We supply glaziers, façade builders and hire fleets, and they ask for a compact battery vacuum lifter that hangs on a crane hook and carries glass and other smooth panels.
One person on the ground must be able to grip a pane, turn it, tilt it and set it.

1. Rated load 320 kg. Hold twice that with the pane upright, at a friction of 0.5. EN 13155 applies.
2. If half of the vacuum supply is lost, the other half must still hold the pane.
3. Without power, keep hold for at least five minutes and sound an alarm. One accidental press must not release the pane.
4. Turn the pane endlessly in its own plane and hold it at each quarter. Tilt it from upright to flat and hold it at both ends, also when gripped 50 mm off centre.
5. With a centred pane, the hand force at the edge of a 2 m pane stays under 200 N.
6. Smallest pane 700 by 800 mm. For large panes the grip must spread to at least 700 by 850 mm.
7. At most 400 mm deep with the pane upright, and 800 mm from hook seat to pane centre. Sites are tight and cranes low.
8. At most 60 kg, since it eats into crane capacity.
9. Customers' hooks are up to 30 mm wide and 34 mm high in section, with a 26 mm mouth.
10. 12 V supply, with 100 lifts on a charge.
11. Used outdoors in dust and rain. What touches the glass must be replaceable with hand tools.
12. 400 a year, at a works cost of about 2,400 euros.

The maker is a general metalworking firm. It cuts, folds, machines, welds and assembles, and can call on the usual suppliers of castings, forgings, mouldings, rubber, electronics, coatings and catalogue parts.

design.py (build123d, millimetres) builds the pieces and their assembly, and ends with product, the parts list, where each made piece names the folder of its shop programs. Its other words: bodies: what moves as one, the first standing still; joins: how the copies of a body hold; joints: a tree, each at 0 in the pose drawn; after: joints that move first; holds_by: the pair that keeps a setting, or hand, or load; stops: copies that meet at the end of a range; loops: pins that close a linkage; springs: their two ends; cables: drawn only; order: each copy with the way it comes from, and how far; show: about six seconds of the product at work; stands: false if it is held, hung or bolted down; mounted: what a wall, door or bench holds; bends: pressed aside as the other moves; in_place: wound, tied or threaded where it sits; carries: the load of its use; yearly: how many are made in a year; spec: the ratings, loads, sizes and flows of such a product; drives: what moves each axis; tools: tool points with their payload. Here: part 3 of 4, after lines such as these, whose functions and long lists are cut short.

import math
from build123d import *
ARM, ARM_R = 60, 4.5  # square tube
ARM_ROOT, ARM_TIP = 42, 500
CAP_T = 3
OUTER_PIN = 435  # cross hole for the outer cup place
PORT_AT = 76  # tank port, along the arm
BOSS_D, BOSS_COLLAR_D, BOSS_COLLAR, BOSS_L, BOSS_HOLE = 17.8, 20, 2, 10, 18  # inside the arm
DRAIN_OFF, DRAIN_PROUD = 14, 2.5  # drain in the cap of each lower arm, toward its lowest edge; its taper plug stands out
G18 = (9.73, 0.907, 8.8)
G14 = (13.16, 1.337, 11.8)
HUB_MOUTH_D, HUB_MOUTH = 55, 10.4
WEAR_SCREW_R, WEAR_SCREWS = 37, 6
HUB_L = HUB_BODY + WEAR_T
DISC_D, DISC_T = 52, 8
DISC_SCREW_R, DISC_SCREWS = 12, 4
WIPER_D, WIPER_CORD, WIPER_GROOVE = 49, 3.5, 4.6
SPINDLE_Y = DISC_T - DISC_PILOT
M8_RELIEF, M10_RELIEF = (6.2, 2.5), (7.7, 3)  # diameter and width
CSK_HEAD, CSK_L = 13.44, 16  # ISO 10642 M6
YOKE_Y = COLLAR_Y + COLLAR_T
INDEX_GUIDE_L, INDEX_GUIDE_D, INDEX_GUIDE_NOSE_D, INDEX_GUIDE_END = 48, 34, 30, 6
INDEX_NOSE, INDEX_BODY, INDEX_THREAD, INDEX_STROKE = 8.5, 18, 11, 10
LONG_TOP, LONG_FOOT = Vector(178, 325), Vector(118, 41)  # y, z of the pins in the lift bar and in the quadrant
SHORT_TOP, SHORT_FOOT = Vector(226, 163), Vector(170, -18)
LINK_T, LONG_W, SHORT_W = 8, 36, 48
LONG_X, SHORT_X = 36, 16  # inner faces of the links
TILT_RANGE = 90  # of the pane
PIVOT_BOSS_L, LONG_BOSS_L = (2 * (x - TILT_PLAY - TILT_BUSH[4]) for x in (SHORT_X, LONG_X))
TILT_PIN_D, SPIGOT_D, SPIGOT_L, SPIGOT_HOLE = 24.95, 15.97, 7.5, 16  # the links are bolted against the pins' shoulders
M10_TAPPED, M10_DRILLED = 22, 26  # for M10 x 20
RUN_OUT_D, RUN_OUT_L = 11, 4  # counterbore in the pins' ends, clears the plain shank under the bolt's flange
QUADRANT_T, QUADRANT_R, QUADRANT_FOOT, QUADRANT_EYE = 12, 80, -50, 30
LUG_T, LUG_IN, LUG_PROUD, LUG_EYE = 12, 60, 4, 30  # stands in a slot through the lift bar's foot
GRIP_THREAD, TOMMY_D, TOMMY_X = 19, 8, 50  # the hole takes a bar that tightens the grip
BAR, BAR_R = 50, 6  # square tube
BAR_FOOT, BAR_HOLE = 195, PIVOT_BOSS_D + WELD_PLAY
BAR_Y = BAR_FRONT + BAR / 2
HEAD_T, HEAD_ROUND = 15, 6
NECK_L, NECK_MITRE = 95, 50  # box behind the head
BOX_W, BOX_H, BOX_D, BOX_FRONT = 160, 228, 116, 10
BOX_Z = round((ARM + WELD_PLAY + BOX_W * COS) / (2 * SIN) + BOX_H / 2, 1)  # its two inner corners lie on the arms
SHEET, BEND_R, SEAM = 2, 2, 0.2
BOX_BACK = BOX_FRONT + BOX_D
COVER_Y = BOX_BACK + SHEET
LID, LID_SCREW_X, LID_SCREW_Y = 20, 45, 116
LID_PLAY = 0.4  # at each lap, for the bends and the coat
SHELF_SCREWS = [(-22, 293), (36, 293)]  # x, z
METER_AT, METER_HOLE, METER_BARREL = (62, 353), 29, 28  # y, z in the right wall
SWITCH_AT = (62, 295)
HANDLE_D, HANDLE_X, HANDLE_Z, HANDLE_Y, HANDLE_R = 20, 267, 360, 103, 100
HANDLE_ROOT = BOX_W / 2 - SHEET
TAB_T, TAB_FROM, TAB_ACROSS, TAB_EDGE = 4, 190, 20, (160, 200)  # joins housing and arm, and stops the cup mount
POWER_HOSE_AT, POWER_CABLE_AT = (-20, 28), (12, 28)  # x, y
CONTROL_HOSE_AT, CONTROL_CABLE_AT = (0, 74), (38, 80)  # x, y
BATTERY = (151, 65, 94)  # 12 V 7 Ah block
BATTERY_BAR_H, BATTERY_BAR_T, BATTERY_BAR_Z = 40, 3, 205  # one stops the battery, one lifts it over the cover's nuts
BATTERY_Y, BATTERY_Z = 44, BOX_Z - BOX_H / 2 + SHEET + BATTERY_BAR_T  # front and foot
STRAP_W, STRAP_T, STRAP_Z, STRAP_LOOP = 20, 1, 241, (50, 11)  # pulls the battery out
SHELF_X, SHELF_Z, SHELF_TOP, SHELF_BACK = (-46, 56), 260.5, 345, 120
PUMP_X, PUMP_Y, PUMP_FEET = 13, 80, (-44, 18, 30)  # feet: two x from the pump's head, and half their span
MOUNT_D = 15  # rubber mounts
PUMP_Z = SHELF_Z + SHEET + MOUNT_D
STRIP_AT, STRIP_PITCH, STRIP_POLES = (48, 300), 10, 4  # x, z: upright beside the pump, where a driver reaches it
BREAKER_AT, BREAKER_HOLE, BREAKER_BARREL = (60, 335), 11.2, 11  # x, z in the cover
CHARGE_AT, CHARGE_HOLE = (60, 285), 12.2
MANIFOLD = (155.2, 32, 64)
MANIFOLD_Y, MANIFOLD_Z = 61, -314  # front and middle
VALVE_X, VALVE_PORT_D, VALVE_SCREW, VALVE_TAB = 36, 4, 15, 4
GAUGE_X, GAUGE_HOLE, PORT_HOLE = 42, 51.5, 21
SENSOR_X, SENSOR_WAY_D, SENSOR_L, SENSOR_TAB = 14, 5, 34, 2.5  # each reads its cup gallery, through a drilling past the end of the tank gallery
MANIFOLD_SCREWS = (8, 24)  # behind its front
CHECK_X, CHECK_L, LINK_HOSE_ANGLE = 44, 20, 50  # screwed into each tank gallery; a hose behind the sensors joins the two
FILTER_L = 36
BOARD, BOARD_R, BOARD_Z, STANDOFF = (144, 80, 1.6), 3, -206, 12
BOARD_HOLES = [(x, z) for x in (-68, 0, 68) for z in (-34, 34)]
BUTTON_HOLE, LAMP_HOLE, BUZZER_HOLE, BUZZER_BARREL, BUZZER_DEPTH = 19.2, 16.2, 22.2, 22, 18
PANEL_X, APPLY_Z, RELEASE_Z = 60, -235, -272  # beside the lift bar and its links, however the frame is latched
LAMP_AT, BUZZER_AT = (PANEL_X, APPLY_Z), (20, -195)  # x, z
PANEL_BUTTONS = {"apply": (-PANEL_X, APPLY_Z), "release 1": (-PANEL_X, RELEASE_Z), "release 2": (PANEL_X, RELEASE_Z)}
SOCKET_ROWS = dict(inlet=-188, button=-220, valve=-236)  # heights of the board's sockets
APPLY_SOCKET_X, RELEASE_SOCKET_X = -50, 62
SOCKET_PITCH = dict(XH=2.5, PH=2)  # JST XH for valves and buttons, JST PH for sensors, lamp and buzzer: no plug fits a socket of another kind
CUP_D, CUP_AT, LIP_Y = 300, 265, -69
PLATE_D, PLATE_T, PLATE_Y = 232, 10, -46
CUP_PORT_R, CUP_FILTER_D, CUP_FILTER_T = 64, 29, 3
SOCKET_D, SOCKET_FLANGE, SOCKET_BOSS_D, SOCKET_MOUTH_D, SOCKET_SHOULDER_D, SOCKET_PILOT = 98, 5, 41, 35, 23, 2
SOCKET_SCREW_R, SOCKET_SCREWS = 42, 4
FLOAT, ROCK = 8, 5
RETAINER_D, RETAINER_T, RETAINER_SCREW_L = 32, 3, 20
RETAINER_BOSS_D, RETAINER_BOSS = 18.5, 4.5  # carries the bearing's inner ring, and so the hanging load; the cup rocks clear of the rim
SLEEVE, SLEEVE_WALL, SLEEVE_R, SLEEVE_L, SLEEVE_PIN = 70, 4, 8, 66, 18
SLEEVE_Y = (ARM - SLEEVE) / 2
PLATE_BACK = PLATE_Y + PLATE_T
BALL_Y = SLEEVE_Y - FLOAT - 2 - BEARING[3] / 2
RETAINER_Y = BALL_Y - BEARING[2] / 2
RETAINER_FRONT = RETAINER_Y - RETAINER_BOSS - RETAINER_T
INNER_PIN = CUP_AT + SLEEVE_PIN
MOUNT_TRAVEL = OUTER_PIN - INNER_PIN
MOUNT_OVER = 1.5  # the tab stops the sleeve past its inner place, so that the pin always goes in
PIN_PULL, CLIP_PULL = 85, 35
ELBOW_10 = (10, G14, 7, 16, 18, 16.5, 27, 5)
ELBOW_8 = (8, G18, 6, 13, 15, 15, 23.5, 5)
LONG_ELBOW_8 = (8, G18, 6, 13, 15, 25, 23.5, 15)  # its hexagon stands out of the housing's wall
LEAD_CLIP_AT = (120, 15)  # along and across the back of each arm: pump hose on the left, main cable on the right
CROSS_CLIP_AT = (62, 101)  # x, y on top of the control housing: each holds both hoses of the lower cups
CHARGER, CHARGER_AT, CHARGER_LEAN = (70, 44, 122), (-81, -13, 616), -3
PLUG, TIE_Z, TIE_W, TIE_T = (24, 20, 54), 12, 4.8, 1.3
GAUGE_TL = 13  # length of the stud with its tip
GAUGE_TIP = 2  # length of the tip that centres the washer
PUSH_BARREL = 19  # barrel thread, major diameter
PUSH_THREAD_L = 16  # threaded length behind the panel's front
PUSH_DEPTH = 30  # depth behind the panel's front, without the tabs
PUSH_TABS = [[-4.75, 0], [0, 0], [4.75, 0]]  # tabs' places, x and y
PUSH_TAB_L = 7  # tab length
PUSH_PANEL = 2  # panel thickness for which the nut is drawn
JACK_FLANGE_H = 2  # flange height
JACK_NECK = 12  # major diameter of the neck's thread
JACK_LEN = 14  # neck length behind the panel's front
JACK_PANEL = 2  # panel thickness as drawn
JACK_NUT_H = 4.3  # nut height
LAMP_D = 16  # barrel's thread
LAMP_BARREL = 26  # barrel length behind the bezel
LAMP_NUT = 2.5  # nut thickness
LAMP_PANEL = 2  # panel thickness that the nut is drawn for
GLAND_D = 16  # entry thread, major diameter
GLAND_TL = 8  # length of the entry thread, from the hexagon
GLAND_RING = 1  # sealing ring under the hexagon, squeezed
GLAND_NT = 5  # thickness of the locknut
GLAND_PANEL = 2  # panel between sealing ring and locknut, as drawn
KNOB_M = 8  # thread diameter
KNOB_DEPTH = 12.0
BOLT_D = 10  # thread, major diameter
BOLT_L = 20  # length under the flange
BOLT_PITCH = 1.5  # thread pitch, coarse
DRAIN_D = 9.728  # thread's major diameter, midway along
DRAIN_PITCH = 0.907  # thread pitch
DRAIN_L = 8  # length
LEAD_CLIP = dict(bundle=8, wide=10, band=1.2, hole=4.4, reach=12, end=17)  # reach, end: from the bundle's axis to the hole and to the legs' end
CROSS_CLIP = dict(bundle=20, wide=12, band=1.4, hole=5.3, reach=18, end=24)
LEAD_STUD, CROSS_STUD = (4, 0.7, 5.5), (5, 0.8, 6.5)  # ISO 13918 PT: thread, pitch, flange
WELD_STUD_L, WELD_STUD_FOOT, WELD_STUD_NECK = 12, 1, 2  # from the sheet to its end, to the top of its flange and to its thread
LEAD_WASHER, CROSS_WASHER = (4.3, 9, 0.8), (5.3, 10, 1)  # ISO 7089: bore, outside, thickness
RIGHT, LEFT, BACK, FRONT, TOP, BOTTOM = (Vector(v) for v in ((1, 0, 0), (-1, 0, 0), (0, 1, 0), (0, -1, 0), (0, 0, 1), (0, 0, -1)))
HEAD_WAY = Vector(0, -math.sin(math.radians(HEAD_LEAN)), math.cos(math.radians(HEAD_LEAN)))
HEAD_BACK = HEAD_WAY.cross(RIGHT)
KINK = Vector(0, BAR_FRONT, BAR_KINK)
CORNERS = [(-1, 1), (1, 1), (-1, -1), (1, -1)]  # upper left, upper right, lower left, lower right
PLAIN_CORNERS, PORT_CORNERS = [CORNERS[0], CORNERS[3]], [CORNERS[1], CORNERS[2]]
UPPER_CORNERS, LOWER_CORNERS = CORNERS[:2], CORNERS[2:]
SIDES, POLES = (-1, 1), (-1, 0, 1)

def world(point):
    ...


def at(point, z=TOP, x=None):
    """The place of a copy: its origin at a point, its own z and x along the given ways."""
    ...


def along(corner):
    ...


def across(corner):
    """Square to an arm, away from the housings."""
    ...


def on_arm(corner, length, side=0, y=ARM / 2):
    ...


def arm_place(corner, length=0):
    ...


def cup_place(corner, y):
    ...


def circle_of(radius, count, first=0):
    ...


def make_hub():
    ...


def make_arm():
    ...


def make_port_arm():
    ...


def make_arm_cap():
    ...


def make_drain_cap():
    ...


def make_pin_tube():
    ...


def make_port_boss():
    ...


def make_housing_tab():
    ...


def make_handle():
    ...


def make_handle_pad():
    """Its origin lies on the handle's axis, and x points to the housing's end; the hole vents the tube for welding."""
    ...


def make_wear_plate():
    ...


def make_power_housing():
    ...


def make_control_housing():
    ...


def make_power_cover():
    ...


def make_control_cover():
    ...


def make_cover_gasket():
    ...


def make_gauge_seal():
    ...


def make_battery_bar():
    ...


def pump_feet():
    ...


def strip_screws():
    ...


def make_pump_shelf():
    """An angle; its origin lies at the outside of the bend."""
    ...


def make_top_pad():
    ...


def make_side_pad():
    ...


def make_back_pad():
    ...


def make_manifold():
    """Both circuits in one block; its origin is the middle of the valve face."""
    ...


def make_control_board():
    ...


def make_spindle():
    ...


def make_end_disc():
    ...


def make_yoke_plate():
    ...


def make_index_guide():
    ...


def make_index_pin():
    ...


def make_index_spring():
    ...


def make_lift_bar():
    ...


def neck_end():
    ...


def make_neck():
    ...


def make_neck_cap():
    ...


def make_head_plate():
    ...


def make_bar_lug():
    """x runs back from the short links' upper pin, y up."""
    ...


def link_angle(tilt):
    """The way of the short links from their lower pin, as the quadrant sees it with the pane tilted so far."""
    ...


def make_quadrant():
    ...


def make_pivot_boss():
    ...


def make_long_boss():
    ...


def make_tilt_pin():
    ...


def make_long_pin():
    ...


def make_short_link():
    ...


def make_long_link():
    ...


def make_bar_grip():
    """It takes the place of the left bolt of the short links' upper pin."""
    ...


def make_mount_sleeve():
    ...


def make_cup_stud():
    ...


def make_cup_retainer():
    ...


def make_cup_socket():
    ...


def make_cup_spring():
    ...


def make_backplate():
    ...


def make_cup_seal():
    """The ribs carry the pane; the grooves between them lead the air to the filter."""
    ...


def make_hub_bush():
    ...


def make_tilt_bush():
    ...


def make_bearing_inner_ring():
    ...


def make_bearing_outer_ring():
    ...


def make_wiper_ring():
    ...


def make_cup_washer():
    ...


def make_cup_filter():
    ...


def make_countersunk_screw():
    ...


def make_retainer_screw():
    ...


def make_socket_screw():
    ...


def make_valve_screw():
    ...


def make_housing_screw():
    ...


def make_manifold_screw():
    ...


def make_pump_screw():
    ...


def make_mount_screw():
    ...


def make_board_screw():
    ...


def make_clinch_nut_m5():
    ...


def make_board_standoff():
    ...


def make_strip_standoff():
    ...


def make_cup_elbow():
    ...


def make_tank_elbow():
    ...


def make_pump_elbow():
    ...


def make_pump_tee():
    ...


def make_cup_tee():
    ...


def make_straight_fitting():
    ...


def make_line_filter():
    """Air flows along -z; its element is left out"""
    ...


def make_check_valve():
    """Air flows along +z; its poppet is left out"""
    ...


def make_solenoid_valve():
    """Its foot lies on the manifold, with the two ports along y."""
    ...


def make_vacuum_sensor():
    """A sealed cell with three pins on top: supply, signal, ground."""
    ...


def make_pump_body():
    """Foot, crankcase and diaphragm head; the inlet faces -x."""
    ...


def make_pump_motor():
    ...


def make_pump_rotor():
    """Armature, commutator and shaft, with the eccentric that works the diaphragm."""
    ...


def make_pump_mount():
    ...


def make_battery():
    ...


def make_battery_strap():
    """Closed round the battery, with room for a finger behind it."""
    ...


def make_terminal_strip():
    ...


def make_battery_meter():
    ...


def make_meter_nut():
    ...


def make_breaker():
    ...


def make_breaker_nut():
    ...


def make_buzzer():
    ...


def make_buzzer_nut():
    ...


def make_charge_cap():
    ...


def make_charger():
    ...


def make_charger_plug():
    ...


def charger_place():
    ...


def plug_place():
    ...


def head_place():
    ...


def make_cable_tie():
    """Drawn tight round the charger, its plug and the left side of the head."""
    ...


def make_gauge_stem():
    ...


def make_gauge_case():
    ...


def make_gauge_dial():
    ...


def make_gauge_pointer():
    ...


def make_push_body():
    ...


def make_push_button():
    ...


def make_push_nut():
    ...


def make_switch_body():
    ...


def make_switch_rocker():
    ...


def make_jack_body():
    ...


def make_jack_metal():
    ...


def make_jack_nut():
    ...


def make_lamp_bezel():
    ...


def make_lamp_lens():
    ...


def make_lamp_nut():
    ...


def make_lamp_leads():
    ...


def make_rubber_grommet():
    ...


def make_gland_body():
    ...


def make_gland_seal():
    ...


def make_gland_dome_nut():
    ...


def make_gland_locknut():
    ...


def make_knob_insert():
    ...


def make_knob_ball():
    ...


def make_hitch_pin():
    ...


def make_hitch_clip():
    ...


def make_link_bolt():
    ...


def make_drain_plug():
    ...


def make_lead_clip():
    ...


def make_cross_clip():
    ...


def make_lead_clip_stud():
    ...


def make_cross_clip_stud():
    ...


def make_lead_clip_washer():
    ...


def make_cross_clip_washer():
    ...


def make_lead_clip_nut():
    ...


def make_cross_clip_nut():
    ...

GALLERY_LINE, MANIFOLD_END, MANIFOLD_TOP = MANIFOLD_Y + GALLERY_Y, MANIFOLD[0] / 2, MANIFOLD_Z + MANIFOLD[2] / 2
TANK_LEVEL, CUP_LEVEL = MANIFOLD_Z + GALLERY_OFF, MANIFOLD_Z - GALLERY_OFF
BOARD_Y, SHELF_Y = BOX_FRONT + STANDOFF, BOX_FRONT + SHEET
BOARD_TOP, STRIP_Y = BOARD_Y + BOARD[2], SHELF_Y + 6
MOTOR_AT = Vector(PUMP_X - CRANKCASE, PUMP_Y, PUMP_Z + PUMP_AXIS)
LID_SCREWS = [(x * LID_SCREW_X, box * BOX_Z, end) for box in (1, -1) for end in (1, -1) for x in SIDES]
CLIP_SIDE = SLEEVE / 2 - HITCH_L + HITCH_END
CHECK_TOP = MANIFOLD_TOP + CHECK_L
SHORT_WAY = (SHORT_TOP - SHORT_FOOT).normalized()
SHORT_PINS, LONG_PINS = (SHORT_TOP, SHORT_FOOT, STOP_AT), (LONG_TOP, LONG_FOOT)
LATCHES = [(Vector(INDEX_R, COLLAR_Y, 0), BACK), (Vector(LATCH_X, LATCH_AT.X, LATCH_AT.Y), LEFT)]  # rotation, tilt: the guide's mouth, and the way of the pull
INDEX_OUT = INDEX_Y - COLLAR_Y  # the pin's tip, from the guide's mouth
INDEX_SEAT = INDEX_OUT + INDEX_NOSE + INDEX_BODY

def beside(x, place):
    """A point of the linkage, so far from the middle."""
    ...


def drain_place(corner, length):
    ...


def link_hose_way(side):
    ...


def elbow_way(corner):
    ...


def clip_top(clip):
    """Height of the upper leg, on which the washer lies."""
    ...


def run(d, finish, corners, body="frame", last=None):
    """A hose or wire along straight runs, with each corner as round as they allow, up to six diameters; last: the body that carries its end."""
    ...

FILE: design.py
def control_wires():
    """Those of the cover hang in a loop, so that they can be plugged with the cover off."""
    inlet, button, valve = SOCKET_ROWS.values()
    behind, wires = PUSH_DEPTH + PUSH_TAB_L, []
    on_cover = [(PANEL_BUTTONS["apply"], PUSH_TABS[2][0], behind, -PANEL_X, (APPLY_SOCKET_X, button, "XH")), (LAMP_AT, LAMP_D / 5, LAMP_BARREL + 15, PANEL_X, (PANEL_X, inlet, "PH")),
                (BUZZER_AT, 3, BUZZER_DEPTH + 6, BUZZER_AT[0], (BUZZER_AT[0], inlet, "PH")),
                *[((side * PANEL_X, RELEASE_Z), PUSH_TABS[2][0], behind, side * 72, (side * RELEASE_SOCKET_X, button, "XH")) for side in SIDES]]
    for pole, finish in ((-1, "red plastic"), (1, "black plastic")):
        for (x, z), off, depth, loop_x, (socket_x, row, series) in on_cover:
            pin = pole * SOCKET_PITCH[series] / 2
            loop = [(loop_x + pin, 78, z + 20), (loop_x + pin, 78, -164), (loop_x + pin, 54, -164), (loop_x + pin, 54, -176)]
            wires.append(run(1.4, finish, [(x + pole * off, COVER_Y - depth, z), (x + pole * off, 78, z), *loop, (socket_x + pin, 54, row), (socket_x + pin, BOARD_TOP, row)]))
    for pole, finish in zip(POLES, ("red plastic", "white plastic", "black plastic")):
        for side in SIDES:
            x, tab, pin = side * SENSOR_X, pole * SENSOR_TAB, pole * SOCKET_PITCH["PH"]
            wires.append(run(1.4, finish, [(x + tab, GALLERY_LINE, MANIFOLD_TOP + SENSOR_L), (x + pin, GALLERY_LINE, valve), (x + pin, BOARD_TOP, valve)]))
            x, tab, pin = side * VALVE_X, pole * VALVE_TAB, pole * SOCKET_PITCH["XH"]
            wires.append(run(1.4, finish, [(x + tab, MANIFOLD_Y - 32, MANIFOLD_Z + 19), (x + tab, MANIFOLD_Y - 32, MANIFOLD_TOP + 3), (x + pin, 48, -260), (x + pin, 48, valve), (x + pin, BOARD_TOP, valve)]))
    return wires


def charger_cord():
    corners = [(-20, 0, -CHARGER[2] / 2), (-20, 0, -80), (-8, 8, -112), (45, 10, -112), (45, 0, -78), (-45, -10, -66), (-45, -12, -95), (-5, -12, -118), (47, -12, -95), (47, -12, TIE_Z - PLUG[2] / 2)]
    return run(4, "black rubber", [Vector(CHARGER_AT) + Vector(c).rotate(Axis.Y, CHARGER_LEAN) for c in corners], "lift bar")


if __name__ == "__main__":
    hub_bush, tilt_bush, arm, port_arm, arm_cap, pin_tube, port_boss = make_hub_bush(), make_tilt_bush(), make_arm(), make_port_arm(), make_arm_cap(), make_pin_tube(), make_port_boss()
    tab, handle, grommet, straight_fitting, drain_cap, drain_plug = make_housing_tab(), make_handle(), make_rubber_grommet(), make_straight_fitting(), make_drain_cap(), make_drain_plug()
    pivot_boss, long_boss, tilt_pin, long_pin, short_link, long_link, link_bolt = make_pivot_boss(), make_long_boss(), make_tilt_pin(), make_long_pin(), make_short_link(), make_long_link(), make_link_bolt()
    index_guide, index_spring, index_pin, knob_ball, knob_insert = make_index_guide(), make_index_spring(), make_index_pin(), make_knob_ball(), make_knob_insert()
    gasket, gauge_seal, side_pad, battery_bar, mount_screw, cup_washer = make_cover_gasket(), make_gauge_seal(), make_side_pad(), make_battery_bar(), make_mount_screw(), make_cup_washer()
    countersunk_screw, socket_screw, retainer_screw, valve_screw = make_countersunk_screw(), make_socket_screw(), make_retainer_screw(), make_valve_screw()
    housing_screw, manifold_screw, pump_screw, board_screw = make_housing_screw(), make_manifold_screw(), make_pump_screw(), make_board_screw()
    handle_pad, gland_body, gland_seal, gland_dome_nut, gland_locknut = make_handle_pad(), make_gland_body(), make_gland_seal(), make_gland_dome_nut(), make_gland_locknut()
    clinch_m5, board_standoff, strip_standoff, pump_mount = make_clinch_nut_m5(), make_board_standoff(), make_strip_standoff(), make_pump_mount()
    valve, check_valve, vacuum_sensor, tank_elbow, tee, line_filter = make_solenoid_valve(), make_check_valve(), make_vacuum_sensor(), make_tank_elbow(), make_cup_tee(), make_line_filter()
    gauge_stem, gauge_case, gauge_dial, gauge_pointer = make_gauge_stem(), make_gauge_case(), make_gauge_dial(), make_gauge_pointer()
    button_body, button, button_nut = make_push_body(), make_push_button(), make_push_nut()
    sleeve, stud, retainer, socket, cup_spring, backplate, seal = make_mount_sleeve(), make_cup_stud(), make_cup_retainer(), make_cup_socket(), make_cup_spring(), make_backplate(), make_cup_seal()
    inner_ring, outer_ring, cup_filter, cup_elbow, hitch_pin, hitch_clip = make_bearing_inner_ring(), make_bearing_outer_ring(), make_cup_filter(), make_cup_elbow(), make_hitch_pin(), make_hitch_clip()
    neck_place = at(KINK + HEAD_BACK * (HEAD_T + BAR / 2), HEAD_WAY)
    gauges = [at((side * GAUGE_X, MANIFOLD_Y + MANIFOLD[1], CUP_LEVEL), BACK, LEFT) for side in SIDES]
    buttons = [at((x, COVER_Y, z), BACK) for x, z in PANEL_BUTTONS.values()]
    meter, switch = (at((BOX_W / 2, *place), RIGHT) for place in (METER_AT, SWITCH_AT))
    glands = [at((*POWER_CABLE_AT, BOX_Z - BOX_H / 2), BOTTOM), at((*CONTROL_CABLE_AT, BOX_H / 2 - BOX_Z))]
    ports = [*[at(on_arm(c, PORT_AT, ARM / 2), across(c), BACK) for c in PORT_CORNERS], *[drain_place(c, ARM_TIP) for c in LOWER_CORNERS]]
    battery = Vector(0, BATTERY_Y + BATTERY[1] / 2, BATTERY_Z)
    latches = [at(mouth, way) for mouth, way in LATCHES]
    breaker, jack, lamp, buzzer = (at((x, COVER_Y, z), BACK, LEFT) for x, z in (BREAKER_AT, CHARGE_AT, LAMP_AT, BUZZER_AT))
    bosses = [(SHORT_TOP, PIVOT_BOSS_L), (LONG_TOP, LONG_BOSS_L), (SHORT_FOOT, PIVOT_BOSS_L), (LONG_FOOT, LONG_BOSS_L)]
    lead_clip, lead_stud, lead_washer, lead_nut = make_lead_clip(), make_lead_clip_stud(), make_lead_clip_washer(), make_lead_clip_nut()
    cross_clip, cross_stud, cross_washer, cross_nut = make_cross_clip(), make_cross_clip_stud(), make_cross_clip_washer(), make_cross_clip_nut()
    lead_studs = [at(on_arm(c, LEAD_CLIP_AT[0] - LEAD_CLIP["reach"], LEAD_CLIP_AT[1], ARM), BACK, -along(c)) for c in CORNERS]
    cross_studs = [at((side * CROSS_CLIP_AT[0], CROSS_CLIP_AT[1] - CROSS_CLIP["reach"], BOX_H / 2 - BOX_Z), TOP, FRONT) for side in SIDES]
    bolts = [(side, x, place) for x, pins in ((SHORT_X, SHORT_PINS), (LONG_X, LONG_PINS)) for side in SIDES for place in pins][1:]
    assembly = Compound(children=[
        at((0, BAR_Y, BAR_FOOT)) * make_lift_bar(),  # Lift bar-1
        neck_place * make_neck(),  # Neck-1
        neck_place * neck_end().location * make_neck_cap(),  # Neck cap-1
        head_place() * make_head_plate(),  # Head plate-1
        at(beside(-LUG_T / 2, SHORT_TOP), RIGHT) * make_bar_lug(),  # Bar lug-1
        *[at(beside(0, place), RIGHT) * pivot_boss for place in (SHORT_TOP, SHORT_FOOT)],  # Pivot boss
        *[at(beside(0, place), RIGHT) * long_boss for place in LONG_PINS],  # Long boss
        *[at(beside(side * length / 2, place), RIGHT * side) * tilt_bush for place, length in bosses for side in SIDES],  # Tilt bush
        *[at(beside(0, place), RIGHT) * tilt_pin for place in SHORT_PINS],  # Tilt pin
        *[at(beside(0, place), RIGHT) * long_pin for place in LONG_PINS],  # Long pin
        *[at(beside(x, SHORT_FOOT), RIGHT, beside(0, SHORT_WAY)) * short_link for x in (-SHORT_X - LINK_T, SHORT_X)],  # Short link
        *[at(beside(x, LONG_FOOT), RIGHT) * long_link for x in (-LONG_X - LINK_T, LONG_X)],  # Long link
        *[at(beside(side * (x + LINK_T), place), RIGHT * side) * link_bolt for side, x, place in bolts],  # Link bolt, thread lock
        at(beside(-SHORT_X - LINK_T, SHORT_TOP), LEFT) * make_bar_grip(),  # Bar grip-1
        charger_place() * make_charger(),  # Charger-1
        plug_place() * make_charger_plug(),  # Charger plug-1
        charger_place() * Pos(0, 0, TIE_Z) * make_cable_tie(),  # Cable tie-1
        at((0, YOKE_Y, 0), BACK) * make_yoke_plate(),  # Yoke plate-1
        at((0, SPINDLE_Y, 0), BACK) * make_spindle(),  # Spindle-1
        at(beside(-QUADRANT_T / 2, SHORT_FOOT), RIGHT) * make_quadrant(),  # Quadrant-1
        *[place * index_guide for place in latches],  # Index guide
        *[place * Pos(0, 0, INDEX_SEAT) * index_spring for place in latches],  # Index spring
        *[place * Pos(0, 0, INDEX_OUT) * index_pin for place in latches],  # Index pin
        *[place * Pos(0, 0, INDEX_GUIDE_L) * knob_ball for place in latches],  # Ball knob
        *[place * Pos(0, 0, INDEX_GUIDE_L) * knob_insert for place in latches],  # Ball knob insert
        at((0, 0, 0), BACK) * make_end_disc(),  # End disc-1
        at((0, DISC_T / 2, 0), BACK) * make_wiper_ring(),  # Wiper ring-1
        *[at((x, 0, z), FRONT) * countersunk_screw for x, z in circle_of(DISC_SCREW_R, DISC_SCREWS, 45)],  # End disc screw, thread lock
        at((0, 0, 0), BACK) * make_hub(),  # Hub-1
        *[at((0, y, 0), way) * hub_bush for y, way in ((HUB_MOUTH, FRONT), (HUB_L, BACK))],  # Hub bush
        at((0, HUB_L, 0), BACK) * make_wear_plate(),  # Wear plate-1
        *[at((x, HUB_L, z), BACK) * countersunk_screw for x, z in circle_of(WEAR_SCREW_R, WEAR_SCREWS, 90)],  # Wear plate screw, thread lock
        *[arm_place(c) * arm for c in PLAIN_CORNERS],  # Arm
        *[arm_place(c) * port_arm for c in PORT_CORNERS],  # Port arm
        *[at(on_arm(c, ARM_TIP - CAP_T), along(c), BACK) * arm_cap for c in UPPER_CORNERS],  # Arm cap
        *[at(on_arm(c, ARM_TIP - CAP_T), along(c), -across(c)) * drain_cap for c in LOWER_CORNERS],  # Drain cap
        *[arm_place(c, length) * pin_tube for c in CORNERS for length in (INNER_PIN, OUTER_PIN)],  # Pin tube
        *[place * port_boss for place in ports],  # Port boss
        *[drain_place(c, ARM_TIP + BOSS_COLLAR + DRAIN_PROUD) * drain_plug for c in LOWER_CORNERS],  # Drain plug
        *[at(on_arm(c, PORT_AT, ARM / 2 + BOSS_COLLAR), across(c), BACK) * straight_fitting for c in PORT_CORNERS],  # Tank fitting
        *[at((0, ARM + TAB_T / 2, 0), FRONT * x * z, RIGHT * x) * tab for x, z in CORNERS],  # Housing tab
        *[at((0, HANDLE_Y, 0), FRONT * side, RIGHT * side) * handle for side in SIDES],  # Handle
        *[at((side * HANDLE_ROOT, HANDLE_Y, end * HANDLE_Z), LEFT * side, TOP * end) * handle_pad for side, end in CORNERS],  # Handle pad
        at((0, BOX_FRONT, BOX_Z)) * make_power_housing(),  # Power housing-1
        at((0, BOX_FRONT, -BOX_Z)) * make_control_housing(),  # Control housing-1
        at((0, COVER_Y, BOX_Z), TOP, LEFT) * make_power_cover(),  # Power cover-1
        at((0, COVER_Y, -BOX_Z), TOP, LEFT) * make_control_cover(),  # Control cover-1
        *[at((0, BOX_BACK, z), FRONT) * gasket for z in (BOX_Z, -BOX_Z)],  # Cover gasket
        *[at((side * GAUGE_X, BOX_BACK, CUP_LEVEL), FRONT) * gauge_seal for side in SIDES],  # Gauge seal
        *[at((x, LID_SCREW_Y, z + end * (BOX_H / 2 - SHEET)), BOTTOM * end) * clinch_m5 for x, z, end in LID_SCREWS],  # Cover nut
        *[at((x, LID_SCREW_Y, z + end * (BOX_H / 2 + SHEET + LID_PLAY)), TOP * end) * housing_screw for x, z, end in LID_SCREWS],  # Cover screw, thread lock
        at((*POWER_HOSE_AT, BOX_Z - BOX_H / 2), BOTTOM) * grommet,  # Grommet-1
        at((*CONTROL_HOSE_AT, BOX_H / 2 - BOX_Z)) * grommet,  # Grommet-2
        at((*POWER_CABLE_AT, SHELF_Z + SHEET)) * grommet,  # Grommet-3
        *[place * gland_body for place in glands],  # Gland body
        *[place * gland_seal for place in glands],  # Gland seal
        *[place * gland_dome_nut for place in glands],  # Gland dome nut
        *[place * gland_locknut for place in glands],  # Gland locknut
        *[place * lead_stud for place in lead_studs],  # Lead clip stud
        *[place * Pos(0, 0, WELD_STUD_FOOT) * lead_clip for place in lead_studs],  # Lead clip
        *[place * Pos(0, 0, clip_top(LEAD_CLIP)) * lead_washer for place in lead_studs],  # Lead clip washer
        *[place * Pos(0, 0, clip_top(LEAD_CLIP) + LEAD_WASHER[2]) * lead_nut for place in lead_studs],  # Lead clip nut
        *[place * cross_stud for place in cross_studs],  # Cross clip stud
        *[place * Pos(0, 0, WELD_STUD_FOOT) * cross_clip for place in cross_studs],  # Cross clip
        *[place * Pos(0, 0, clip_top(CROSS_CLIP)) * cross_washer for place in cross_studs],  # Cross clip washer
        *[place * Pos(0, 0, clip_top(CROSS_CLIP) + CROSS_WASHER[2]) * cross_nut for place in cross_studs],  # Cross clip nut
        at((0, BATTERY_Y, BATTERY_BAR_Z), FRONT) * battery_bar,  # Battery bar-1
        at(battery, BOTTOM) * battery_bar,  # Battery bar-2
        at(battery) * make_battery(),  # Battery-1
        at((0, battery.Y, STRAP_Z)) * make_battery_strap(),  # Battery strap-1
        at((0, PUMP_Y, SHELF_Z), BOTTOM) * make_top_pad(),  # Top pad-1
        *[at((side * (BOX_W / 2 - SHEET), battery.Y, BATTERY_BAR_Z), LEFT * side) * side_pad for side in SIDES],  # Side pad
        at((0, BOX_BACK, BATTERY_BAR_Z), FRONT) * make_back_pad(),  # Back pad-1
        at((0, SHELF_Y, SHELF_Z)) * make_pump_shelf(),  # Pump shelf-1

        *[at((x, SHELF_Y + SHEET, z), BACK) * clinch_m5 for x, z in SHELF_SCREWS],  # Shelf nut
        *[at((x, BOX_FRONT, z), FRONT) * housing_screw for x, z in SHELF_SCREWS],  # Shelf screw, thread lock
        *[at((x, y, SHELF_Z), BOTTOM) * mount_screw for x, y in pump_feet()],  # Mount screw, thread lock
        *[at((x, y, SHELF_Z + SHEET)) * pump_mount for x, y in pump_feet()],  # Pump mount
        at((PUMP_X, PUMP_Y, PUMP_Z)) * make_pump_body(),  # Pump body-1
        at(MOTOR_AT, LEFT, TOP) * make_pump_motor(),  # Pump motor-1
        at(MOTOR_AT, LEFT, TOP) * make_pump_rotor(),  # Pump rotor-1
        *[at((x, y, PUMP_Z + 2.5)) * pump_screw for x, y in pump_feet()],  # Pump screw, thread lock
        *[at((x, SHELF_Y, z), BACK) * strip_standoff for x, z in strip_screws()],  # Strip standoff
        at((STRIP_AT[0], STRIP_Y, STRIP_AT[1]), BACK, TOP) * make_terminal_strip(),  # Terminal strip-1
        *[at((x, STRIP_Y + 2.5, z), BACK) * board_screw for x, z in strip_screws()],  # Strip screw
        meter * make_battery_meter(),  # Battery meter-1
        meter * make_meter_nut(),  # Meter nut-1
        switch * make_switch_body(),  # Main switch-1
        switch * make_switch_rocker(),  # Main switch rocker-1
        breaker * make_breaker(),  # Breaker-1
        breaker * make_breaker_nut(),  # Breaker nut-1
        jack * make_jack_body(),  # Charge socket-1
        jack * make_jack_metal(),  # Charge socket contacts-1
        jack * make_jack_nut(),  # Charge socket nut-1
        jack * Pos(0, 0, JACK_FLANGE_H) * make_charge_cap(),  # Charge socket cap-1
        *[at((x, BOX_FRONT, BOARD_Z + z), BACK) * board_standoff for x, z in BOARD_HOLES],  # Board standoff
        at((0, BOARD_Y, BOARD_Z), BACK) * make_control_board(),  # Control board-1
        *[at((x, BOARD_TOP, BOARD_Z + z), BACK) * board_screw for x, z in BOARD_HOLES],  # Board screw
        at((0, MANIFOLD_Y, MANIFOLD_Z)) * make_manifold(),  # Manifold-1
        *[at((side * BOX_W / 2, MANIFOLD_Y + y, MANIFOLD_Z), RIGHT * side) * manifold_screw for side in SIDES for y in MANIFOLD_SCREWS],  # Manifold screw, thread lock
        *[at((side * CHECK_X, GALLERY_LINE, MANIFOLD_TOP)) * check_valve for side in SIDES],  # Check valve
        *[at((side * VALVE_X, MANIFOLD_Y, MANIFOLD_Z), FRONT) * valve for side in SIDES],  # Solenoid valve
        *[at((side * VALVE_X + way * VALVE_SCREW, MANIFOLD_Y - 16, MANIFOLD_Z), FRONT) * valve_screw for side in SIDES for way in SIDES],  # Valve screw, thread lock
        *[at((side * SENSOR_X, GALLERY_LINE, MANIFOLD_TOP)) * vacuum_sensor for side in SIDES],  # Vacuum sensor
        at((-CHECK_X, GALLERY_LINE, CHECK_TOP), TOP, link_hose_way(-1)) * make_pump_tee(),  # Pump tee-1
        at((CHECK_X, GALLERY_LINE, CHECK_TOP), TOP, link_hose_way(1)) * make_pump_elbow(),  # Pump elbow-1
        *[place * gauge_stem for place in gauges],  # Gauge stem
        *[place * gauge_case for place in gauges],  # Gauge case
        *[place * gauge_dial for place in gauges],  # Gauge dial
        *[place * gauge_pointer for place in gauges],  # Gauge pointer
        *[at((side * MANIFOLD_END, GALLERY_LINE, TANK_LEVEL), RIGHT * side, TOP) * tank_elbow for side in SIDES],  # Tank elbow
        *[at((side * MANIFOLD_END, GALLERY_LINE, CUP_LEVEL), RIGHT * side) * line_filter for side in SIDES],  # Line filter
        *[at((side * (MANIFOLD_END + FILTER_L), GALLERY_LINE, CUP_LEVEL), RIGHT * side, TOP) * tee for side in SIDES],  # Cup tee
        *[place * button_body for place in buttons],  # Push button
        *[place * button for place in buttons],  # Push button cap
        *[place * button_nut for place in buttons],  # Push button nut
        lamp * make_lamp_bezel(),  # Lamp-1
        lamp * make_lamp_lens(),  # Lamp lens-1
        lamp * make_lamp_leads(),  # Lamp leads-1
        lamp * make_lamp_nut(),  # Lamp nut-1
        buzzer * make_buzzer(),  # Buzzer-1
        buzzer * make_buzzer_nut(),  # Buzzer nut-1
        *[arm_place(c, CUP_AT) * sleeve for c in CORNERS],  # Mount sleeve
        *[cup_place(c, SLEEVE_Y) * stud for c in CORNERS],  # Cup stud
        *[cup_place(c, PLATE_BACK + SOCKET_FLANGE) * cup_spring for c in CORNERS],  # Cup spring
        *[cup_place(c, PLATE_BACK) * socket for c in CORNERS],  # Cup socket
        *[cup_place(c, BALL_Y) * outer_ring for c in CORNERS],  # Bearing outer ring
        *[cup_place(c, BALL_Y) * inner_ring for c in CORNERS],  # Bearing inner ring
        *[cup_place(c, RETAINER_Y - RETAINER_BOSS) * cup_washer for c in CORNERS],  # Cup washer
        *[at(on_arm(c, CUP_AT, 0, RETAINER_FRONT), FRONT) * retainer for c in CORNERS],  # Cup retainer
        *[at(on_arm(c, CUP_AT, 0, RETAINER_FRONT), FRONT) * retainer_screw for c in CORNERS],  # Retainer screw, thread lock
        *[cup_place(c, PLATE_Y) * backplate for c in CORNERS],  # Backplate
        *[cup_place(c, PLATE_Y) * seal for c in CORNERS],  # Suction cup
        *[cup_place(c, PLATE_Y) * Pos(CUP_PORT_R, 0) * cup_filter for c in CORNERS],  # Port filter
        *[cup_place(c, PLATE_BACK + SOCKET_FLANGE) * Pos(x, y) * socket_screw for c in CORNERS for x, y in circle_of(SOCKET_SCREW_R, SOCKET_SCREWS)],  # Socket screw, thread lock
        *[at(on_arm(c, CUP_AT, CUP_PORT_R, PLATE_BACK), BACK, elbow_way(c)) * cup_elbow for c in CORNERS],  # Cup elbow
        *[at(on_arm(c, INNER_PIN, SLEEVE / 2), across(c), along(c)) * hitch_pin for c in CORNERS],  # Hitch pin
        *[at(on_arm(c, INNER_PIN, CLIP_SIDE), across(c), FRONT) * hitch_clip for c in CORNERS],  # Hitch clip
    ])


# ---------------------------------------------------------------- Product

ORANGE, S235, S355, ALUMINIUM, ALLOY = "#e8681c paint", "mild steel S235", "structural steel S355", "aluminium 6061-T6", "alloy steel 42CrMo4"
PAYLOAD = 320
CUPS = (1, 2, 3, 4)
ARMS = ("Arm-1", "Port arm-1", "Port arm-2", "Arm-2")  # in the order of the corners
CAPS = ("Arm cap-1", "Arm cap-2", "Drain cap-1", "Drain cap-2")
TILT_SWING = round(link_angle(0) - link_angle(TILT_RANGE), 2)  # 164 degrees between short links and quadrant lay the pane flat
NECK_END = HEAD_WAY * math.cos(math.radians(NECK_MITRE)) + HEAD_BACK * math.sin(math.radians(NECK_MITRE))


def made(material, finish, *names, **more):
    return {name: {"folder": name.lower().replace(" ", "_"), "material": material, "finish": finish, **more} for name in names}


def bought(what, material, finish, grams, *threads, **more):
    return {"bought": what, "material": material, "finish": finish, "grams": grams, **({"threads": list(threads)} if threads else {}), **more}


def thread(male, size, start, end):
    return {"male": male, "d": size[0], "pitch": size[1], "from": [0, 0, start], "to": [0, 0, end]}


def some(name, count, first=1):
    return [f"{name}-{k}" for k in range(first, first + count)]


def one(*names):
    return [f"{name}-1" for name in names]


def put(copies, way=None, travel=20):
    return {"put": [copies] if isinstance(copies, str) else copies, **({"from": list(way), "travel": travel} if way else {})}


def group(name, steps, way, travel):
    return [{"group": name, "steps": steps}, put("@" + name, way, travel)]


def joined(how, to, copies):
    return [[copy, to, how] for copy in ([copies] if isinstance(copies, str) else copies)]


def cup_steps(k, corner):
    cup = [put(f"Backplate-{k}"), put(f"Suction cup-{k}", FRONT), put(f"Port filter-{k}", FRONT, 30)]
    socket = [put(f"Cup socket-{k}"), put([f"Bearing outer ring-{k}", f"Bearing inner ring-{k}"], FRONT, 25)]
    retainer = [put(f"Cup retainer-{k}"), put(f"Cup washer-{k}", BACK, 10)]
    steps = [put(f"Mount sleeve-{k}"), put(f"Cup stud-{k}", FRONT), put(f"Cup spring-{k}", FRONT, 30), *group(f"socket {k}", socket, FRONT, 30), *group(f"retainer {k}", retainer, FRONT, 20),
             put(f"Retainer screw, thread lock-{k}", FRONT, 25), *group(f"pad {k}", cup, FRONT, 20), put(some("Socket screw, thread lock", 4, 4 * k - 3), BACK, 90), put(f"Cup elbow-{k}", BACK, 90)]
    return [*group(f"cup unit {k}", steps, along(corner), 400), put(f"Hitch pin-{k}", across(corner), PIN_PULL), put(f"Hitch clip-{k}", BACK, CLIP_PULL)]


def frame_steps():
    arms = [step for k, c in enumerate(CORNERS) for step in (put(ARMS[k], along(c)), put(some("Pin tube", 2, 2 * k + 1), across(c), 65), put(CAPS[k], along(c)))]
    power_box = [put("Power housing-1"), put(some("Cover nut", 2), BOTTOM, 10), put(some("Cover nut", 2, 3), TOP, 10), put("Battery bar-1", BACK, 100), put("Battery bar-2", TOP, 10), put(some("Handle pad", 2), BACK, 50)]
    control_box = [put("Control housing-1"), put(some("Cover nut", 2, 5), BOTTOM, 10), put(some("Cover nut", 2, 7), TOP, 10), put(some("Board standoff", 6), FRONT), put(some("Handle pad", 2, 3), BACK, 50),
                   put(some("Cross clip stud", 2), TOP)]
    welding = [put("Hub-1"), *arms, *[put(f"Port boss-{k + 1}", across(c)) for k, c in enumerate(PORT_CORNERS)], *[put(f"Port boss-{k + 3}", along(c)) for k, c in enumerate(LOWER_CORNERS)],
               *group("power box", power_box, TOP, 100), *group("control box", control_box, BOTTOM, 100), put(some("Housing tab", 4), BACK, 80), put(some("Lead clip stud", 4), BACK), put("Handle-1", LEFT), put("Handle-2", RIGHT)]
    shelf = [put("Pump shelf-1"), put(some("Shelf nut", 2), BACK, 10), put(some("Strip standoff", 2), FRONT), put("Grommet-3", TOP, 10), put("Top pad-1", BOTTOM),
             put("Terminal strip-1", BACK), put(some("Strip screw", 2), BACK), put(some("Pump mount", 4), TOP), put(some("Mount screw, thread lock", 4), BOTTOM),
             put(one("Pump body", "Pump motor", "Pump rotor"), TOP, 80), put(some("Pump screw, thread lock", 4), TOP, 90)]
    power_cover = [put("Power cover-1"), put("Breaker-1", BACK, 40), put(one("Charge socket", "Charge socket contacts"), BACK, 30), put(one("Breaker nut", "Charge socket nut"), FRONT, 35),
                   put("Charge socket cap-1", BACK, 10), put(one("Back pad", "Cover gasket"), FRONT, 40)]
    manifold = [put("Manifold-1"), put(some("Solenoid valve", 2), FRONT), put(some("Valve screw, thread lock", 4), FRONT, 50), put(some("Vacuum sensor", 2), TOP), put(some("Check valve", 2), TOP),
                put(one("Pump tee", "Pump elbow"), TOP), *[put([f"Gauge {part}-{k}" for part in ("stem", "case", "dial", "pointer")], BACK) for k in (1, 2)]]
    control_cover = [put("Control cover-1"), *[put([f"Push button-{k}", f"Push button cap-{k}"], BACK, 45) for k in (1, 2, 3)], put(one("Lamp", "Lamp lens", "Lamp leads"), BACK, 45), put("Buzzer-1", BACK, 30),
                     put([*some("Push button nut", 3), *one("Lamp nut", "Buzzer nut")], FRONT, 45), put(["Cover gasket-2", *some("Gauge seal", 2)], FRONT, 45)]
    sides = [step for k, way in ((1, LEFT), (2, RIGHT)) for step in (put(some("Manifold screw, thread lock", 2, 2 * k - 1), way), put(f"Line filter-{k}", way), put(f"Cup tee-{k}", way), put(f"Tank elbow-{k}", way))]
    battery = [put("Battery-1"), {"put": ["Battery strap-1"], "in_place": "tied"}]
    glands = [step for k, way in ((1, BOTTOM), (2, TOP)) for step in (put([f"Gland {part}-{k}" for part in ("body", "seal", "dome nut")], way, 10), put(f"Gland locknut-{k}", -way, 10))]
    clips = [put(some(clip + part, count), way) for clip, count, way in (("Lead clip", 4, BACK), ("Cross clip", 2, TOP)) for part in ("", " washer", " nut")]
    return [*welding, put("Hub bush-1", FRONT, 40), put("Hub bush-2", BACK, 30), put("Wear plate-1", BACK), put(some("Wear plate screw, thread lock", WEAR_SCREWS), BACK, 25),
            *[put(f"Tank fitting-{k + 1}", across(c), 10) for k, c in enumerate(PORT_CORNERS)], *[put(f"Drain plug-{k + 1}", along(c), 10) for k, c in enumerate(LOWER_CORNERS)],
            put("Grommet-1", BOTTOM, 10), put("Grommet-2", TOP, 10), *glands,
            put("Battery meter-1", RIGHT, 35), put("Meter nut-1", LEFT, 30), put(one("Main switch", "Main switch rocker"), RIGHT, 35),
            *group("pump unit", shelf, BACK, 130), put(some("Shelf screw, thread lock", 2), FRONT), put("Side pad-1", RIGHT), put("Side pad-2", LEFT), *group("battery", battery, BACK, 100),
            *group("power lid", power_cover, BACK, 40), put("Control board-1", BACK, 110), put(some("Board screw", 6), BACK, 110), *group("valve block", manifold, BACK, 120), *sides, *group("control lid", control_cover, BACK, 45),
            *[put(some("Cover screw, thread lock", 2, first), way, 15) for first, way in ((1, TOP), (3, BOTTOM), (5, TOP), (7, BOTTOM))], *clips]


def bush_steps(first):
    return [put([f"Tilt bush-{k}", f"Tilt bush-{k + 2}"], way, 15) for k, way in ((first, LEFT), (first + 1, RIGHT))]


def latch_steps(k):
    way = LATCHES[k - 1][1]
    return [put(f"Index spring-{k}", -way, 50), put(f"Index pin-{k}", -way, 70)]


def knob_step(k):
    return put([f"Ball knob-{k}", f"Ball knob insert-{k}"], LATCHES[k - 1][1])


def yoke_steps():
    quadrant = [put("Quadrant-1"), put(["Pivot boss-2", "Long boss-2"], RIGHT, 50)]
    return [put("Yoke plate-1"), put("Spindle-1", FRONT), put("Index guide-1", BACK), *group("quadrant", quadrant, BACK, 20), *bush_steps(5), *latch_steps(1)]


def linkage_steps():
    """The left links first, with all pins; the yoke slides onto them from the right, and the right links close them."""
    bolts = some("Link bolt, thread lock", 9)
    latch_link = [put("Short link-1"), put("Index guide-2", LEFT), *latch_steps(2), knob_step(2)]
    return [*bush_steps(1), put(one("Tilt pin", "Long pin"), LEFT, 90), *group("latch link", latch_link, LEFT, 30), put("Bar grip-1", LEFT, 25), put(some("Tilt pin", 2, 2), RIGHT), put(bolts[:2], LEFT, 25),
            put("Long link-1", LEFT, 15), put("Long pin-2", RIGHT), put(bolts[5:7], LEFT, 25), *group("yoke", yoke_steps(), RIGHT, 100),
            put("Short link-2", RIGHT, 15), put(bolts[2:5], RIGHT, 25), put("Long link-2", RIGHT, 15), put(bolts[7:], RIGHT, 25), knob_step(1)]


def latch_joint(k, name, on):
    mouth, way = LATCHES[k - 1]
    return {"name": name, "type": "slide", "on": on, "moves": name, "at": world(mouth + way * INDEX_SEAT), "axis": way, "range": [0, INDEX_STROKE]}


def latch_spring(k, name, on):
    mouth, way = LATCHES[k - 1]
    return {"copy": f"Index spring-{k}", "from": [name, world(mouth + way * INDEX_SEAT)], "to": [on, world(mouth + way * (INDEX_GUIDE_L - INDEX_GUIDE_END))]}


def named(steps):
    """All copies that these steps put."""
    return [copy for step in steps for copy in (named(step["steps"]) if "group" in step else step["put"]) if copy[0] != "@"]


def cup_joints(k, corner):
    ball = world(on_arm(corner, CUP_AT, 0, BALL_Y))
    return [{"name": f"arm setting {k}", "type": "slide", "on": "frame", "moves": f"mount {k}", "at": world(on_arm(corner, CUP_AT)), "axis": along(corner), "range": [-MOUNT_OVER, MOUNT_TRAVEL],
             "after": {f"hitch clip {k}": CLIP_PULL, f"hitch pin {k}": PIN_PULL}, "comes_out": True, "holds_by": [f"Hitch pin-{k}", f"Pin tube-{2 * k - 1}"]},
            {"name": f"hitch pin {k}", "type": "slide", "on": f"mount {k}", "moves": f"hitch pin {k}", "at": world(on_arm(corner, INNER_PIN)), "axis": across(corner), "range": [0, PIN_PULL],
             "after": {f"hitch clip {k}": CLIP_PULL}, "comes_out": True, "holds_by": [f"Hitch clip-{k}", f"Mount sleeve-{k}"]},
            {"name": f"hitch clip {k}", "type": "slide", "on": f"hitch pin {k}", "moves": f"hitch clip {k}", "at": world(on_arm(corner, INNER_PIN, CLIP_SIDE)), "axis": BACK, "range": [0, CLIP_PULL],
             "comes_out": True, "holds_by": [f"Hitch clip-{k}", f"Hitch pin-{k}"]},
            {"name": f"cup float {k}", "type": "slide", "on": f"mount {k}", "moves": f"bearing {k}", "at": ball, "axis": BACK, "range": [0, FLOAT]},
            # Only its hose keeps a cup from turning further about its own axis
            {"name": f"cup rock {k}", "type": "ball", "on": f"bearing {k}", "moves": f"cup {k}", "at": ball, "axis": BACK, "range": {"tilt": [-ROCK, ROCK], "lean": [-ROCK, ROCK], "turn": [-ROCK, ROCK]},
             "holds_by": [f"Cup socket-{k}", f"Cup washer-{k}"]}]


def floats(travel):
    return {f"cup float {k}": travel for k in CUPS}


def gauges_at(angle):
    return {f"gauge {k}": angle for k in (1, 2)}


PUMP = "diaphragm vacuum pump with brushed DC motor 12 V 4 A, suppressed, 28 l/min, -80 kPa"
GAUGE = "back-entry pressure gauge 50, vacuum -1 to 0 bar, G1/4"
BUZZER = "panel piezo buzzer 22 mm, 6 to 28 V DC, 20 mA, 100 dB, IP67, with nut"
CHARGER_NAME = "lead battery charger 12 V 1.5 A, with its cord and plug"
SPHERICAL = "spherical plain bearing GE15 C, 15 x 26 x 12"
METER = "round panel voltmeter 6 to 30 V DC, hole 29, with nut"
BREAKER = "thermal circuit breaker 7 A, push to reset, panel, with nut"
KNOB = "ball knob with brass insert DIN 319 E32, M8, black"
GLAND = "cable gland M16 x 1.5, cable 4.5 to 10 mm, nylon, IP68"
ROCKER = "round rocker switch, hole 20, on-off, 10 A 250 V"
JACK = "DC barrel socket, panel 5.5 x 2.5, M12, 24 V 5 A"
BUTTON = "panel push button 19 mm, momentary, flush, 5 A"
LAMP = "panel indicator lamp 16 mm, LED, 12 V DC, green"
MOVING_IN_UNITS = {"pump rotor": "Pump rotor-1", "rocker": "Main switch rocker-1", "pointer 1": "Gauge pointer-1", "pointer 2": "Gauge pointer-2",
                   "apply": "Push button cap-1", "release 1": "Push button cap-2", "release 2": "Push button cap-3"}
LATCH_BODIES = [(1, "rotation latch", "yoke"), (2, "tilt latch", "short link")]
WORKING_VACUUM = 0.72 * 270  # degrees on the gauges

product = {
    "name": "Four-cup vacuum lifting gripper, 320 kg",
    "yearly": 400,
    "pieces": {
        **made(S355, ORANGE, "Lift bar", "Neck", "Head plate", "Bar lug", "Short link", "Long link", "Yoke plate", "Spindle", "Quadrant", "Pivot boss", "Long boss", "Index guide", "Hub", "Arm", "Port arm", "Mount sleeve"),
        **made("stainless steel 304", "stainless steel", "Cup stud"),
        **made(S235, ORANGE, "Neck cap", "Arm cap", "Drain cap", "Pin tube", "Port boss", "Housing tab", "Handle", "Handle pad", "Battery bar"),
        **made("steel DC01", ORANGE, "Power housing", "Control housing", "Power cover", "Control cover"),
        **made("steel DC01", "zinc steel", "Pump shelf"),
        **made("steel C45", ORANGE, "End disc"),
        **made(ALLOY, ORANGE, "Bar grip", threads=[thread(True, (BOLT_D, BOLT_PITCH), -M10_RELIEF[1], -GRIP_THREAD)]),  # set with thread lock
        **made("steel C45", "zinc steel", "Cup retainer"),
        **made(ALLOY, "zinc steel", "Long pin", "Index pin"),
        **made(ALLOY, "zinc steel", "Tilt pin", threads=[thread(False, (BOLT_D, BOLT_PITCH), side * (SHORT_X + SPIGOT_L - RUN_OUT_L), side * (SHORT_X + SPIGOT_L - M10_TAPPED)) for side in SIDES]),
        **made("wear steel 450 HB", ORANGE, "Wear plate"),
        **made(ALUMINIUM, "aluminium", "Manifold", "Backplate", "Cup socket"),
        **made("rubber NBR", "#3a5f94 rubber", "Suction cup"),
        **made("foam", "dark grey foam", "Top pad", "Side pad", "Back pad", "Cover gasket", "Gauge seal"),  # closed cells
        **made("spring steel", "zinc steel", "Index spring", "Cup spring"),
        **made("FR4", "green", "Control board"),
        **{name: {"bought": f"ISO10642 M6x{CSK_L}", "finish": "zinc steel"} for name in ("End disc screw, thread lock", "Wear plate screw, thread lock")},
        "Retainer screw, thread lock": {"bought": f"ISO10642 M6x{RETAINER_SCREW_L}", "finish": "zinc steel"},
        "Socket screw, thread lock": {"bought": "ISO4762 M6x14", "finish": "zinc steel"},
        "Link bolt, thread lock": bought("hex flange bolt M10 x 20, class 8.8, zinc plated, DIN 6921", "bolt steel 23MnB4", "zinc steel", 27.6, thread(True, (BOLT_D, BOLT_PITCH), -3, -BOLT_L)),
        "Drain plug": bought("taper screw plug DIN906 R1/8, steel, hexagon socket 5", "mild steel S235", "zinc steel", 3.6, {**thread(True, (DRAIN_D, DRAIN_PITCH), 0, -DRAIN_L), "taper": "1:16"}),  # set with thread sealant
        **{name: {"bought": "ISO7380 M5x8", "finish": "zinc steel"} for name in ("Cover screw, thread lock", "Shelf screw, thread lock")},
        "Manifold screw, thread lock": {"bought": "ISO7380 M5x10", "finish": "zinc steel"},
        **{name: {"bought": "ISO7380 M3x6"} for name in ("Board screw", "Strip screw")},
        **{name: {"bought": "CLINCH M5"} for name in ("Cover nut", "Shelf nut")},
        "Valve screw, thread lock": {"bought": "ISO4762 M4x25"},
        "Pump screw, thread lock": {"bought": "ISO7380 M4x6"},
        "Mount screw, thread lock": {"bought": "ISO7380 M4x5"},
        "Board standoff": {"bought": f"STANDOFF M3x{STANDOFF}", "finish": ORANGE},  # pressed in before the coat
        "Strip standoff": {"bought": "STANDOFF M3x6"},
        "Wiper ring": {"bought": f"ORING {WIPER_D}x{WIPER_CORD}"},
        "Hub bush": bought("flanged composite bush 40 x 44 x 26, flange 53", "mild steel strip with sintered bronze and PTFE lining", "tin-plated steel", 62),
        "Tilt bush": bought("flanged composite bush 25 x 28 x 11.5, flange 35", "mild steel strip with sintered bronze and PTFE lining", "tin-plated steel", 15),
        "Bearing outer ring": bought(SPHERICAL, "bearing steel 100Cr6", "steel", 13),
        "Bearing inner ring": bought(SPHERICAL, "bearing steel 100Cr6", "chrome", 15),
        "Ball knob": bought(KNOB, "phenolic plastic", "polished black plastic", 21.4),
        "Ball knob insert": bought(KNOB, "brass", "brass", 7.2, thread(False, (KNOB_M, 1.25), 0, KNOB_DEPTH)),  # set with thread lock
        "Gland body": bought(GLAND, "PA6", "black plastic", 3.3, thread(True, (GLAND_D, 1.5), GLAND_RING, GLAND_RING - GLAND_TL)),
        "Gland seal": bought(GLAND, "rubber", "black rubber", 1),
        "Gland dome nut": bought(GLAND, "PA6", "black plastic", 2.1),
        "Gland locknut": bought(GLAND, "PA6", "black plastic", 1.3, thread(False, (GLAND_D, 1.5), -GLAND_PANEL, -GLAND_PANEL - GLAND_NT)),
        "Hitch pin": bought("clevis pin ISO2341 B 12 x 80, 3.2 mm cross hole, zinc-plated", "free-cutting steel", "zinc steel", 80),
        "Hitch clip": bought("R-clip 2.5 mm, for 9 to 13 mm pin, DIN11024, zinc-plated", "spring steel", "zinc steel", 4.1, flexible=True),
        "Grommet": bought("rubber grommet for a 12 mm hole, 12 x 8, 2 mm panel", "rubber", "black rubber", 0.9, flexible=True),
        "Lead clip": bought("nylon P-clip 8 mm, 10 wide, M4, black", "PA6", "black plastic", 0.75, flexible=True),
        "Cross clip": bought("nylon P-clip 20 mm, 12 wide, M5, black", "PA6", "black plastic", 1.9, flexible=True),
        **{f"{clip} stud": bought(f"weld stud M{stud[0]} x {WELD_STUD_L}, ISO 13918 PT, steel 4.8, copper plated", S235, "copper plated steel", grams, thread(True, stud, WELD_STUD_NECK, WELD_STUD_L))
           for clip, stud, grams in (("Lead clip", LEAD_STUD, 1), ("Cross clip", CROSS_STUD, 1.6))},  # welded on without a hole, and capped for the coat
        **{f"{clip} {part}": {"bought": f"{standard} M{stud[0]}", "finish": "zinc steel"}
           for clip, stud in (("Lead clip", LEAD_STUD), ("Cross clip", CROSS_STUD)) for part, standard in (("washer", "ISO7089"), ("nut", "ISO10511"))},
        "Cup washer": bought("flat rubber washer 30 x 18 x 5, EPDM, 40 Shore A", "rubber EPDM", "black rubber", 2.6),
        "Port filter": bought("sintered polyethylene filter disc 29 x 3", "HDPE", "#4c6480 plastic", 1.2),
        "Cup elbow": bought("push-in elbow G1/4, 10 mm tube, swivelling, 10 bar", "brass", "black plastic", 24, thread(True, G14, 0, -ELBOW_10[2])),
        "Cup tee": bought("push-in run tee G1/4, two 10 mm tubes, swivelling, 10 bar", "brass", "black plastic", 30, thread(True, G14, 0, -ELBOW_10[2])),
        "Tank elbow": bought("extended push-in elbow G1/8, 8 mm tube, swivelling, 10 bar", "brass", "black plastic", 22, thread(True, G18, 0, -LONG_ELBOW_8[2])),
        "Tank fitting": bought("push-in pneumatic fitting G1/8, 8 mm tube, straight, 10 bar", "brass", "black plastic", 17, thread(True, G18, 0, -6)),
        "Pump elbow": bought("push-in elbow G1/8, 8 mm tube, swivelling, 10 bar", "brass", "black plastic", 14, thread(True, G18, 0, -ELBOW_8[2])),
        "Pump tee": bought("push-in run tee G1/8, two 8 mm tubes, swivelling, 10 bar", "brass", "black plastic", 18, thread(True, G18, 0, -ELBOW_8[2])),
        "Line filter": bought("in-line vacuum filter G1/4, male to female, 40 micron, washable element", "aluminium", "aluminium", 32, thread(True, G14, 0, -9), thread(False, G14, FILTER_L, FILTER_L - 9)),
        "Check valve": bought("vacuum check valve G1/8, male to female, NBR seat, opens at 1 kPa", "brass", "nickel", 22, thread(True, G18, 0, -6), thread(False, G18, CHECK_L, CHECK_L - 8)),
        "Solenoid valve": bought("latching solenoid valve 3/2 for vacuum, flange type, two windings 12 V DC 5 W, stays as last switched", "aluminium", "black plastic", 140),
        "Vacuum sensor": bought("vacuum transmitter G1/8, 0 to -100 kPa, 5 V 5 mA, output 0.5 to 4.5 V", "stainless steel 304", "stainless steel", 40, thread(True, G18, 0, -6)),
        "Gauge stem": bought(GAUGE, "brass", "brass", 32, thread(True, G14, 0, GAUGE_TIP - GAUGE_TL)),  # set upright with thread sealant
        "Gauge case": bought(GAUGE, "mild steel S235", "black paint", 59),
        "Gauge dial": bought(GAUGE, "aluminium", "white paint", 2.4),
        "Gauge pointer": bought(GAUGE, "aluminium", "black paint", 0.2),
        "Pump body": bought(PUMP, "aluminium", "aluminium", 400),
        "Pump motor": bought(PUMP, "zinc steel", "black paint", 270),
        "Pump rotor": bought(PUMP, "electrical steel and copper", "copper", 170),
        "Pump mount": bought("rubber buffer mount 15 x 15 M4, two tapped holes", "rubber", "black rubber", 7, thread(False, (4, 0.7), 0, 4), thread(False, (4, 0.7), MOUNT_D, MOUNT_D - 4)),
        "Battery": bought("sealed lead battery 12 V 7 Ah", "ABS", "dark grey plastic", 2200),
        "Battery strap": bought("hook-and-loop strap, 20 wide, 500 long", "PA6", "black plastic", 8, flexible=True),
        "Terminal strip": bought("barrier terminal strip, 4 poles, 2.5 mm2, 20 A", "PA6", "black plastic", 22),
        "Battery meter": bought(METER, "PA6", "black plastic", 20, thread(True, (METER_BARREL, 1.5), 0, -20)),
        "Meter nut": bought(METER, "PA6", "black plastic", 1, thread(False, (METER_BARREL, 1.5), -SHEET, -SHEET - 3)),
        "Main switch": bought(ROCKER, "PA6", "black plastic", 4.1),
        "Main switch rocker": bought(ROCKER, "PC", "black plastic", 1.6),
        "Breaker": bought(BREAKER, "PA6", "black plastic", 12, thread(True, (BREAKER_BARREL, 1), 0, -12)),
        "Breaker nut": bought(BREAKER, "brass", "nickel", 2, thread(False, (BREAKER_BARREL, 1), -SHEET, -SHEET - 3)),
        "Charge socket": bought(JACK, "PA6", "black plastic", 2, thread(True, (JACK_NECK, 1), -JACK_LEN, 0)),
        "Charge socket contacts": bought(JACK, "brass", "nickel", 0.45),
        "Charge socket nut": bought(JACK, "brass", "nickel", 2.1, thread(False, (JACK_NECK, 1), -JACK_PANEL - JACK_NUT_H, -JACK_PANEL)),
        "Charge socket cap": bought("rubber dust cap for a DC barrel socket, with tether", "rubber", "black rubber", 0.7),
        "Push button": bought(BUTTON, "stainless steel 304", "stainless steel", 21.6, thread(True, (PUSH_BARREL, 1), 0, -PUSH_THREAD_L)),
        "Push button cap": bought(BUTTON, "stainless steel 304", "stainless steel", 3.6),
        "Push button nut": bought(BUTTON, "brass", "nickel", 4.2, thread(False, (PUSH_BARREL, 1), -PUSH_PANEL, -PUSH_PANEL - 3)),
        "Lamp": bought(LAMP, "brass", "nickel", 22.1, thread(True, (LAMP_D, 1), 0, 2 - LAMP_BARREL)),
        "Lamp lens": bought(LAMP, "PC", "green plastic", 0.4),
        "Lamp leads": bought(LAMP, "copper in PVC", "black plastic", 0.6),
        "Lamp nut": bought(LAMP, "brass", "nickel", 2.4, thread(False, (LAMP_D, 1), -LAMP_PANEL, -LAMP_PANEL - LAMP_NUT)),
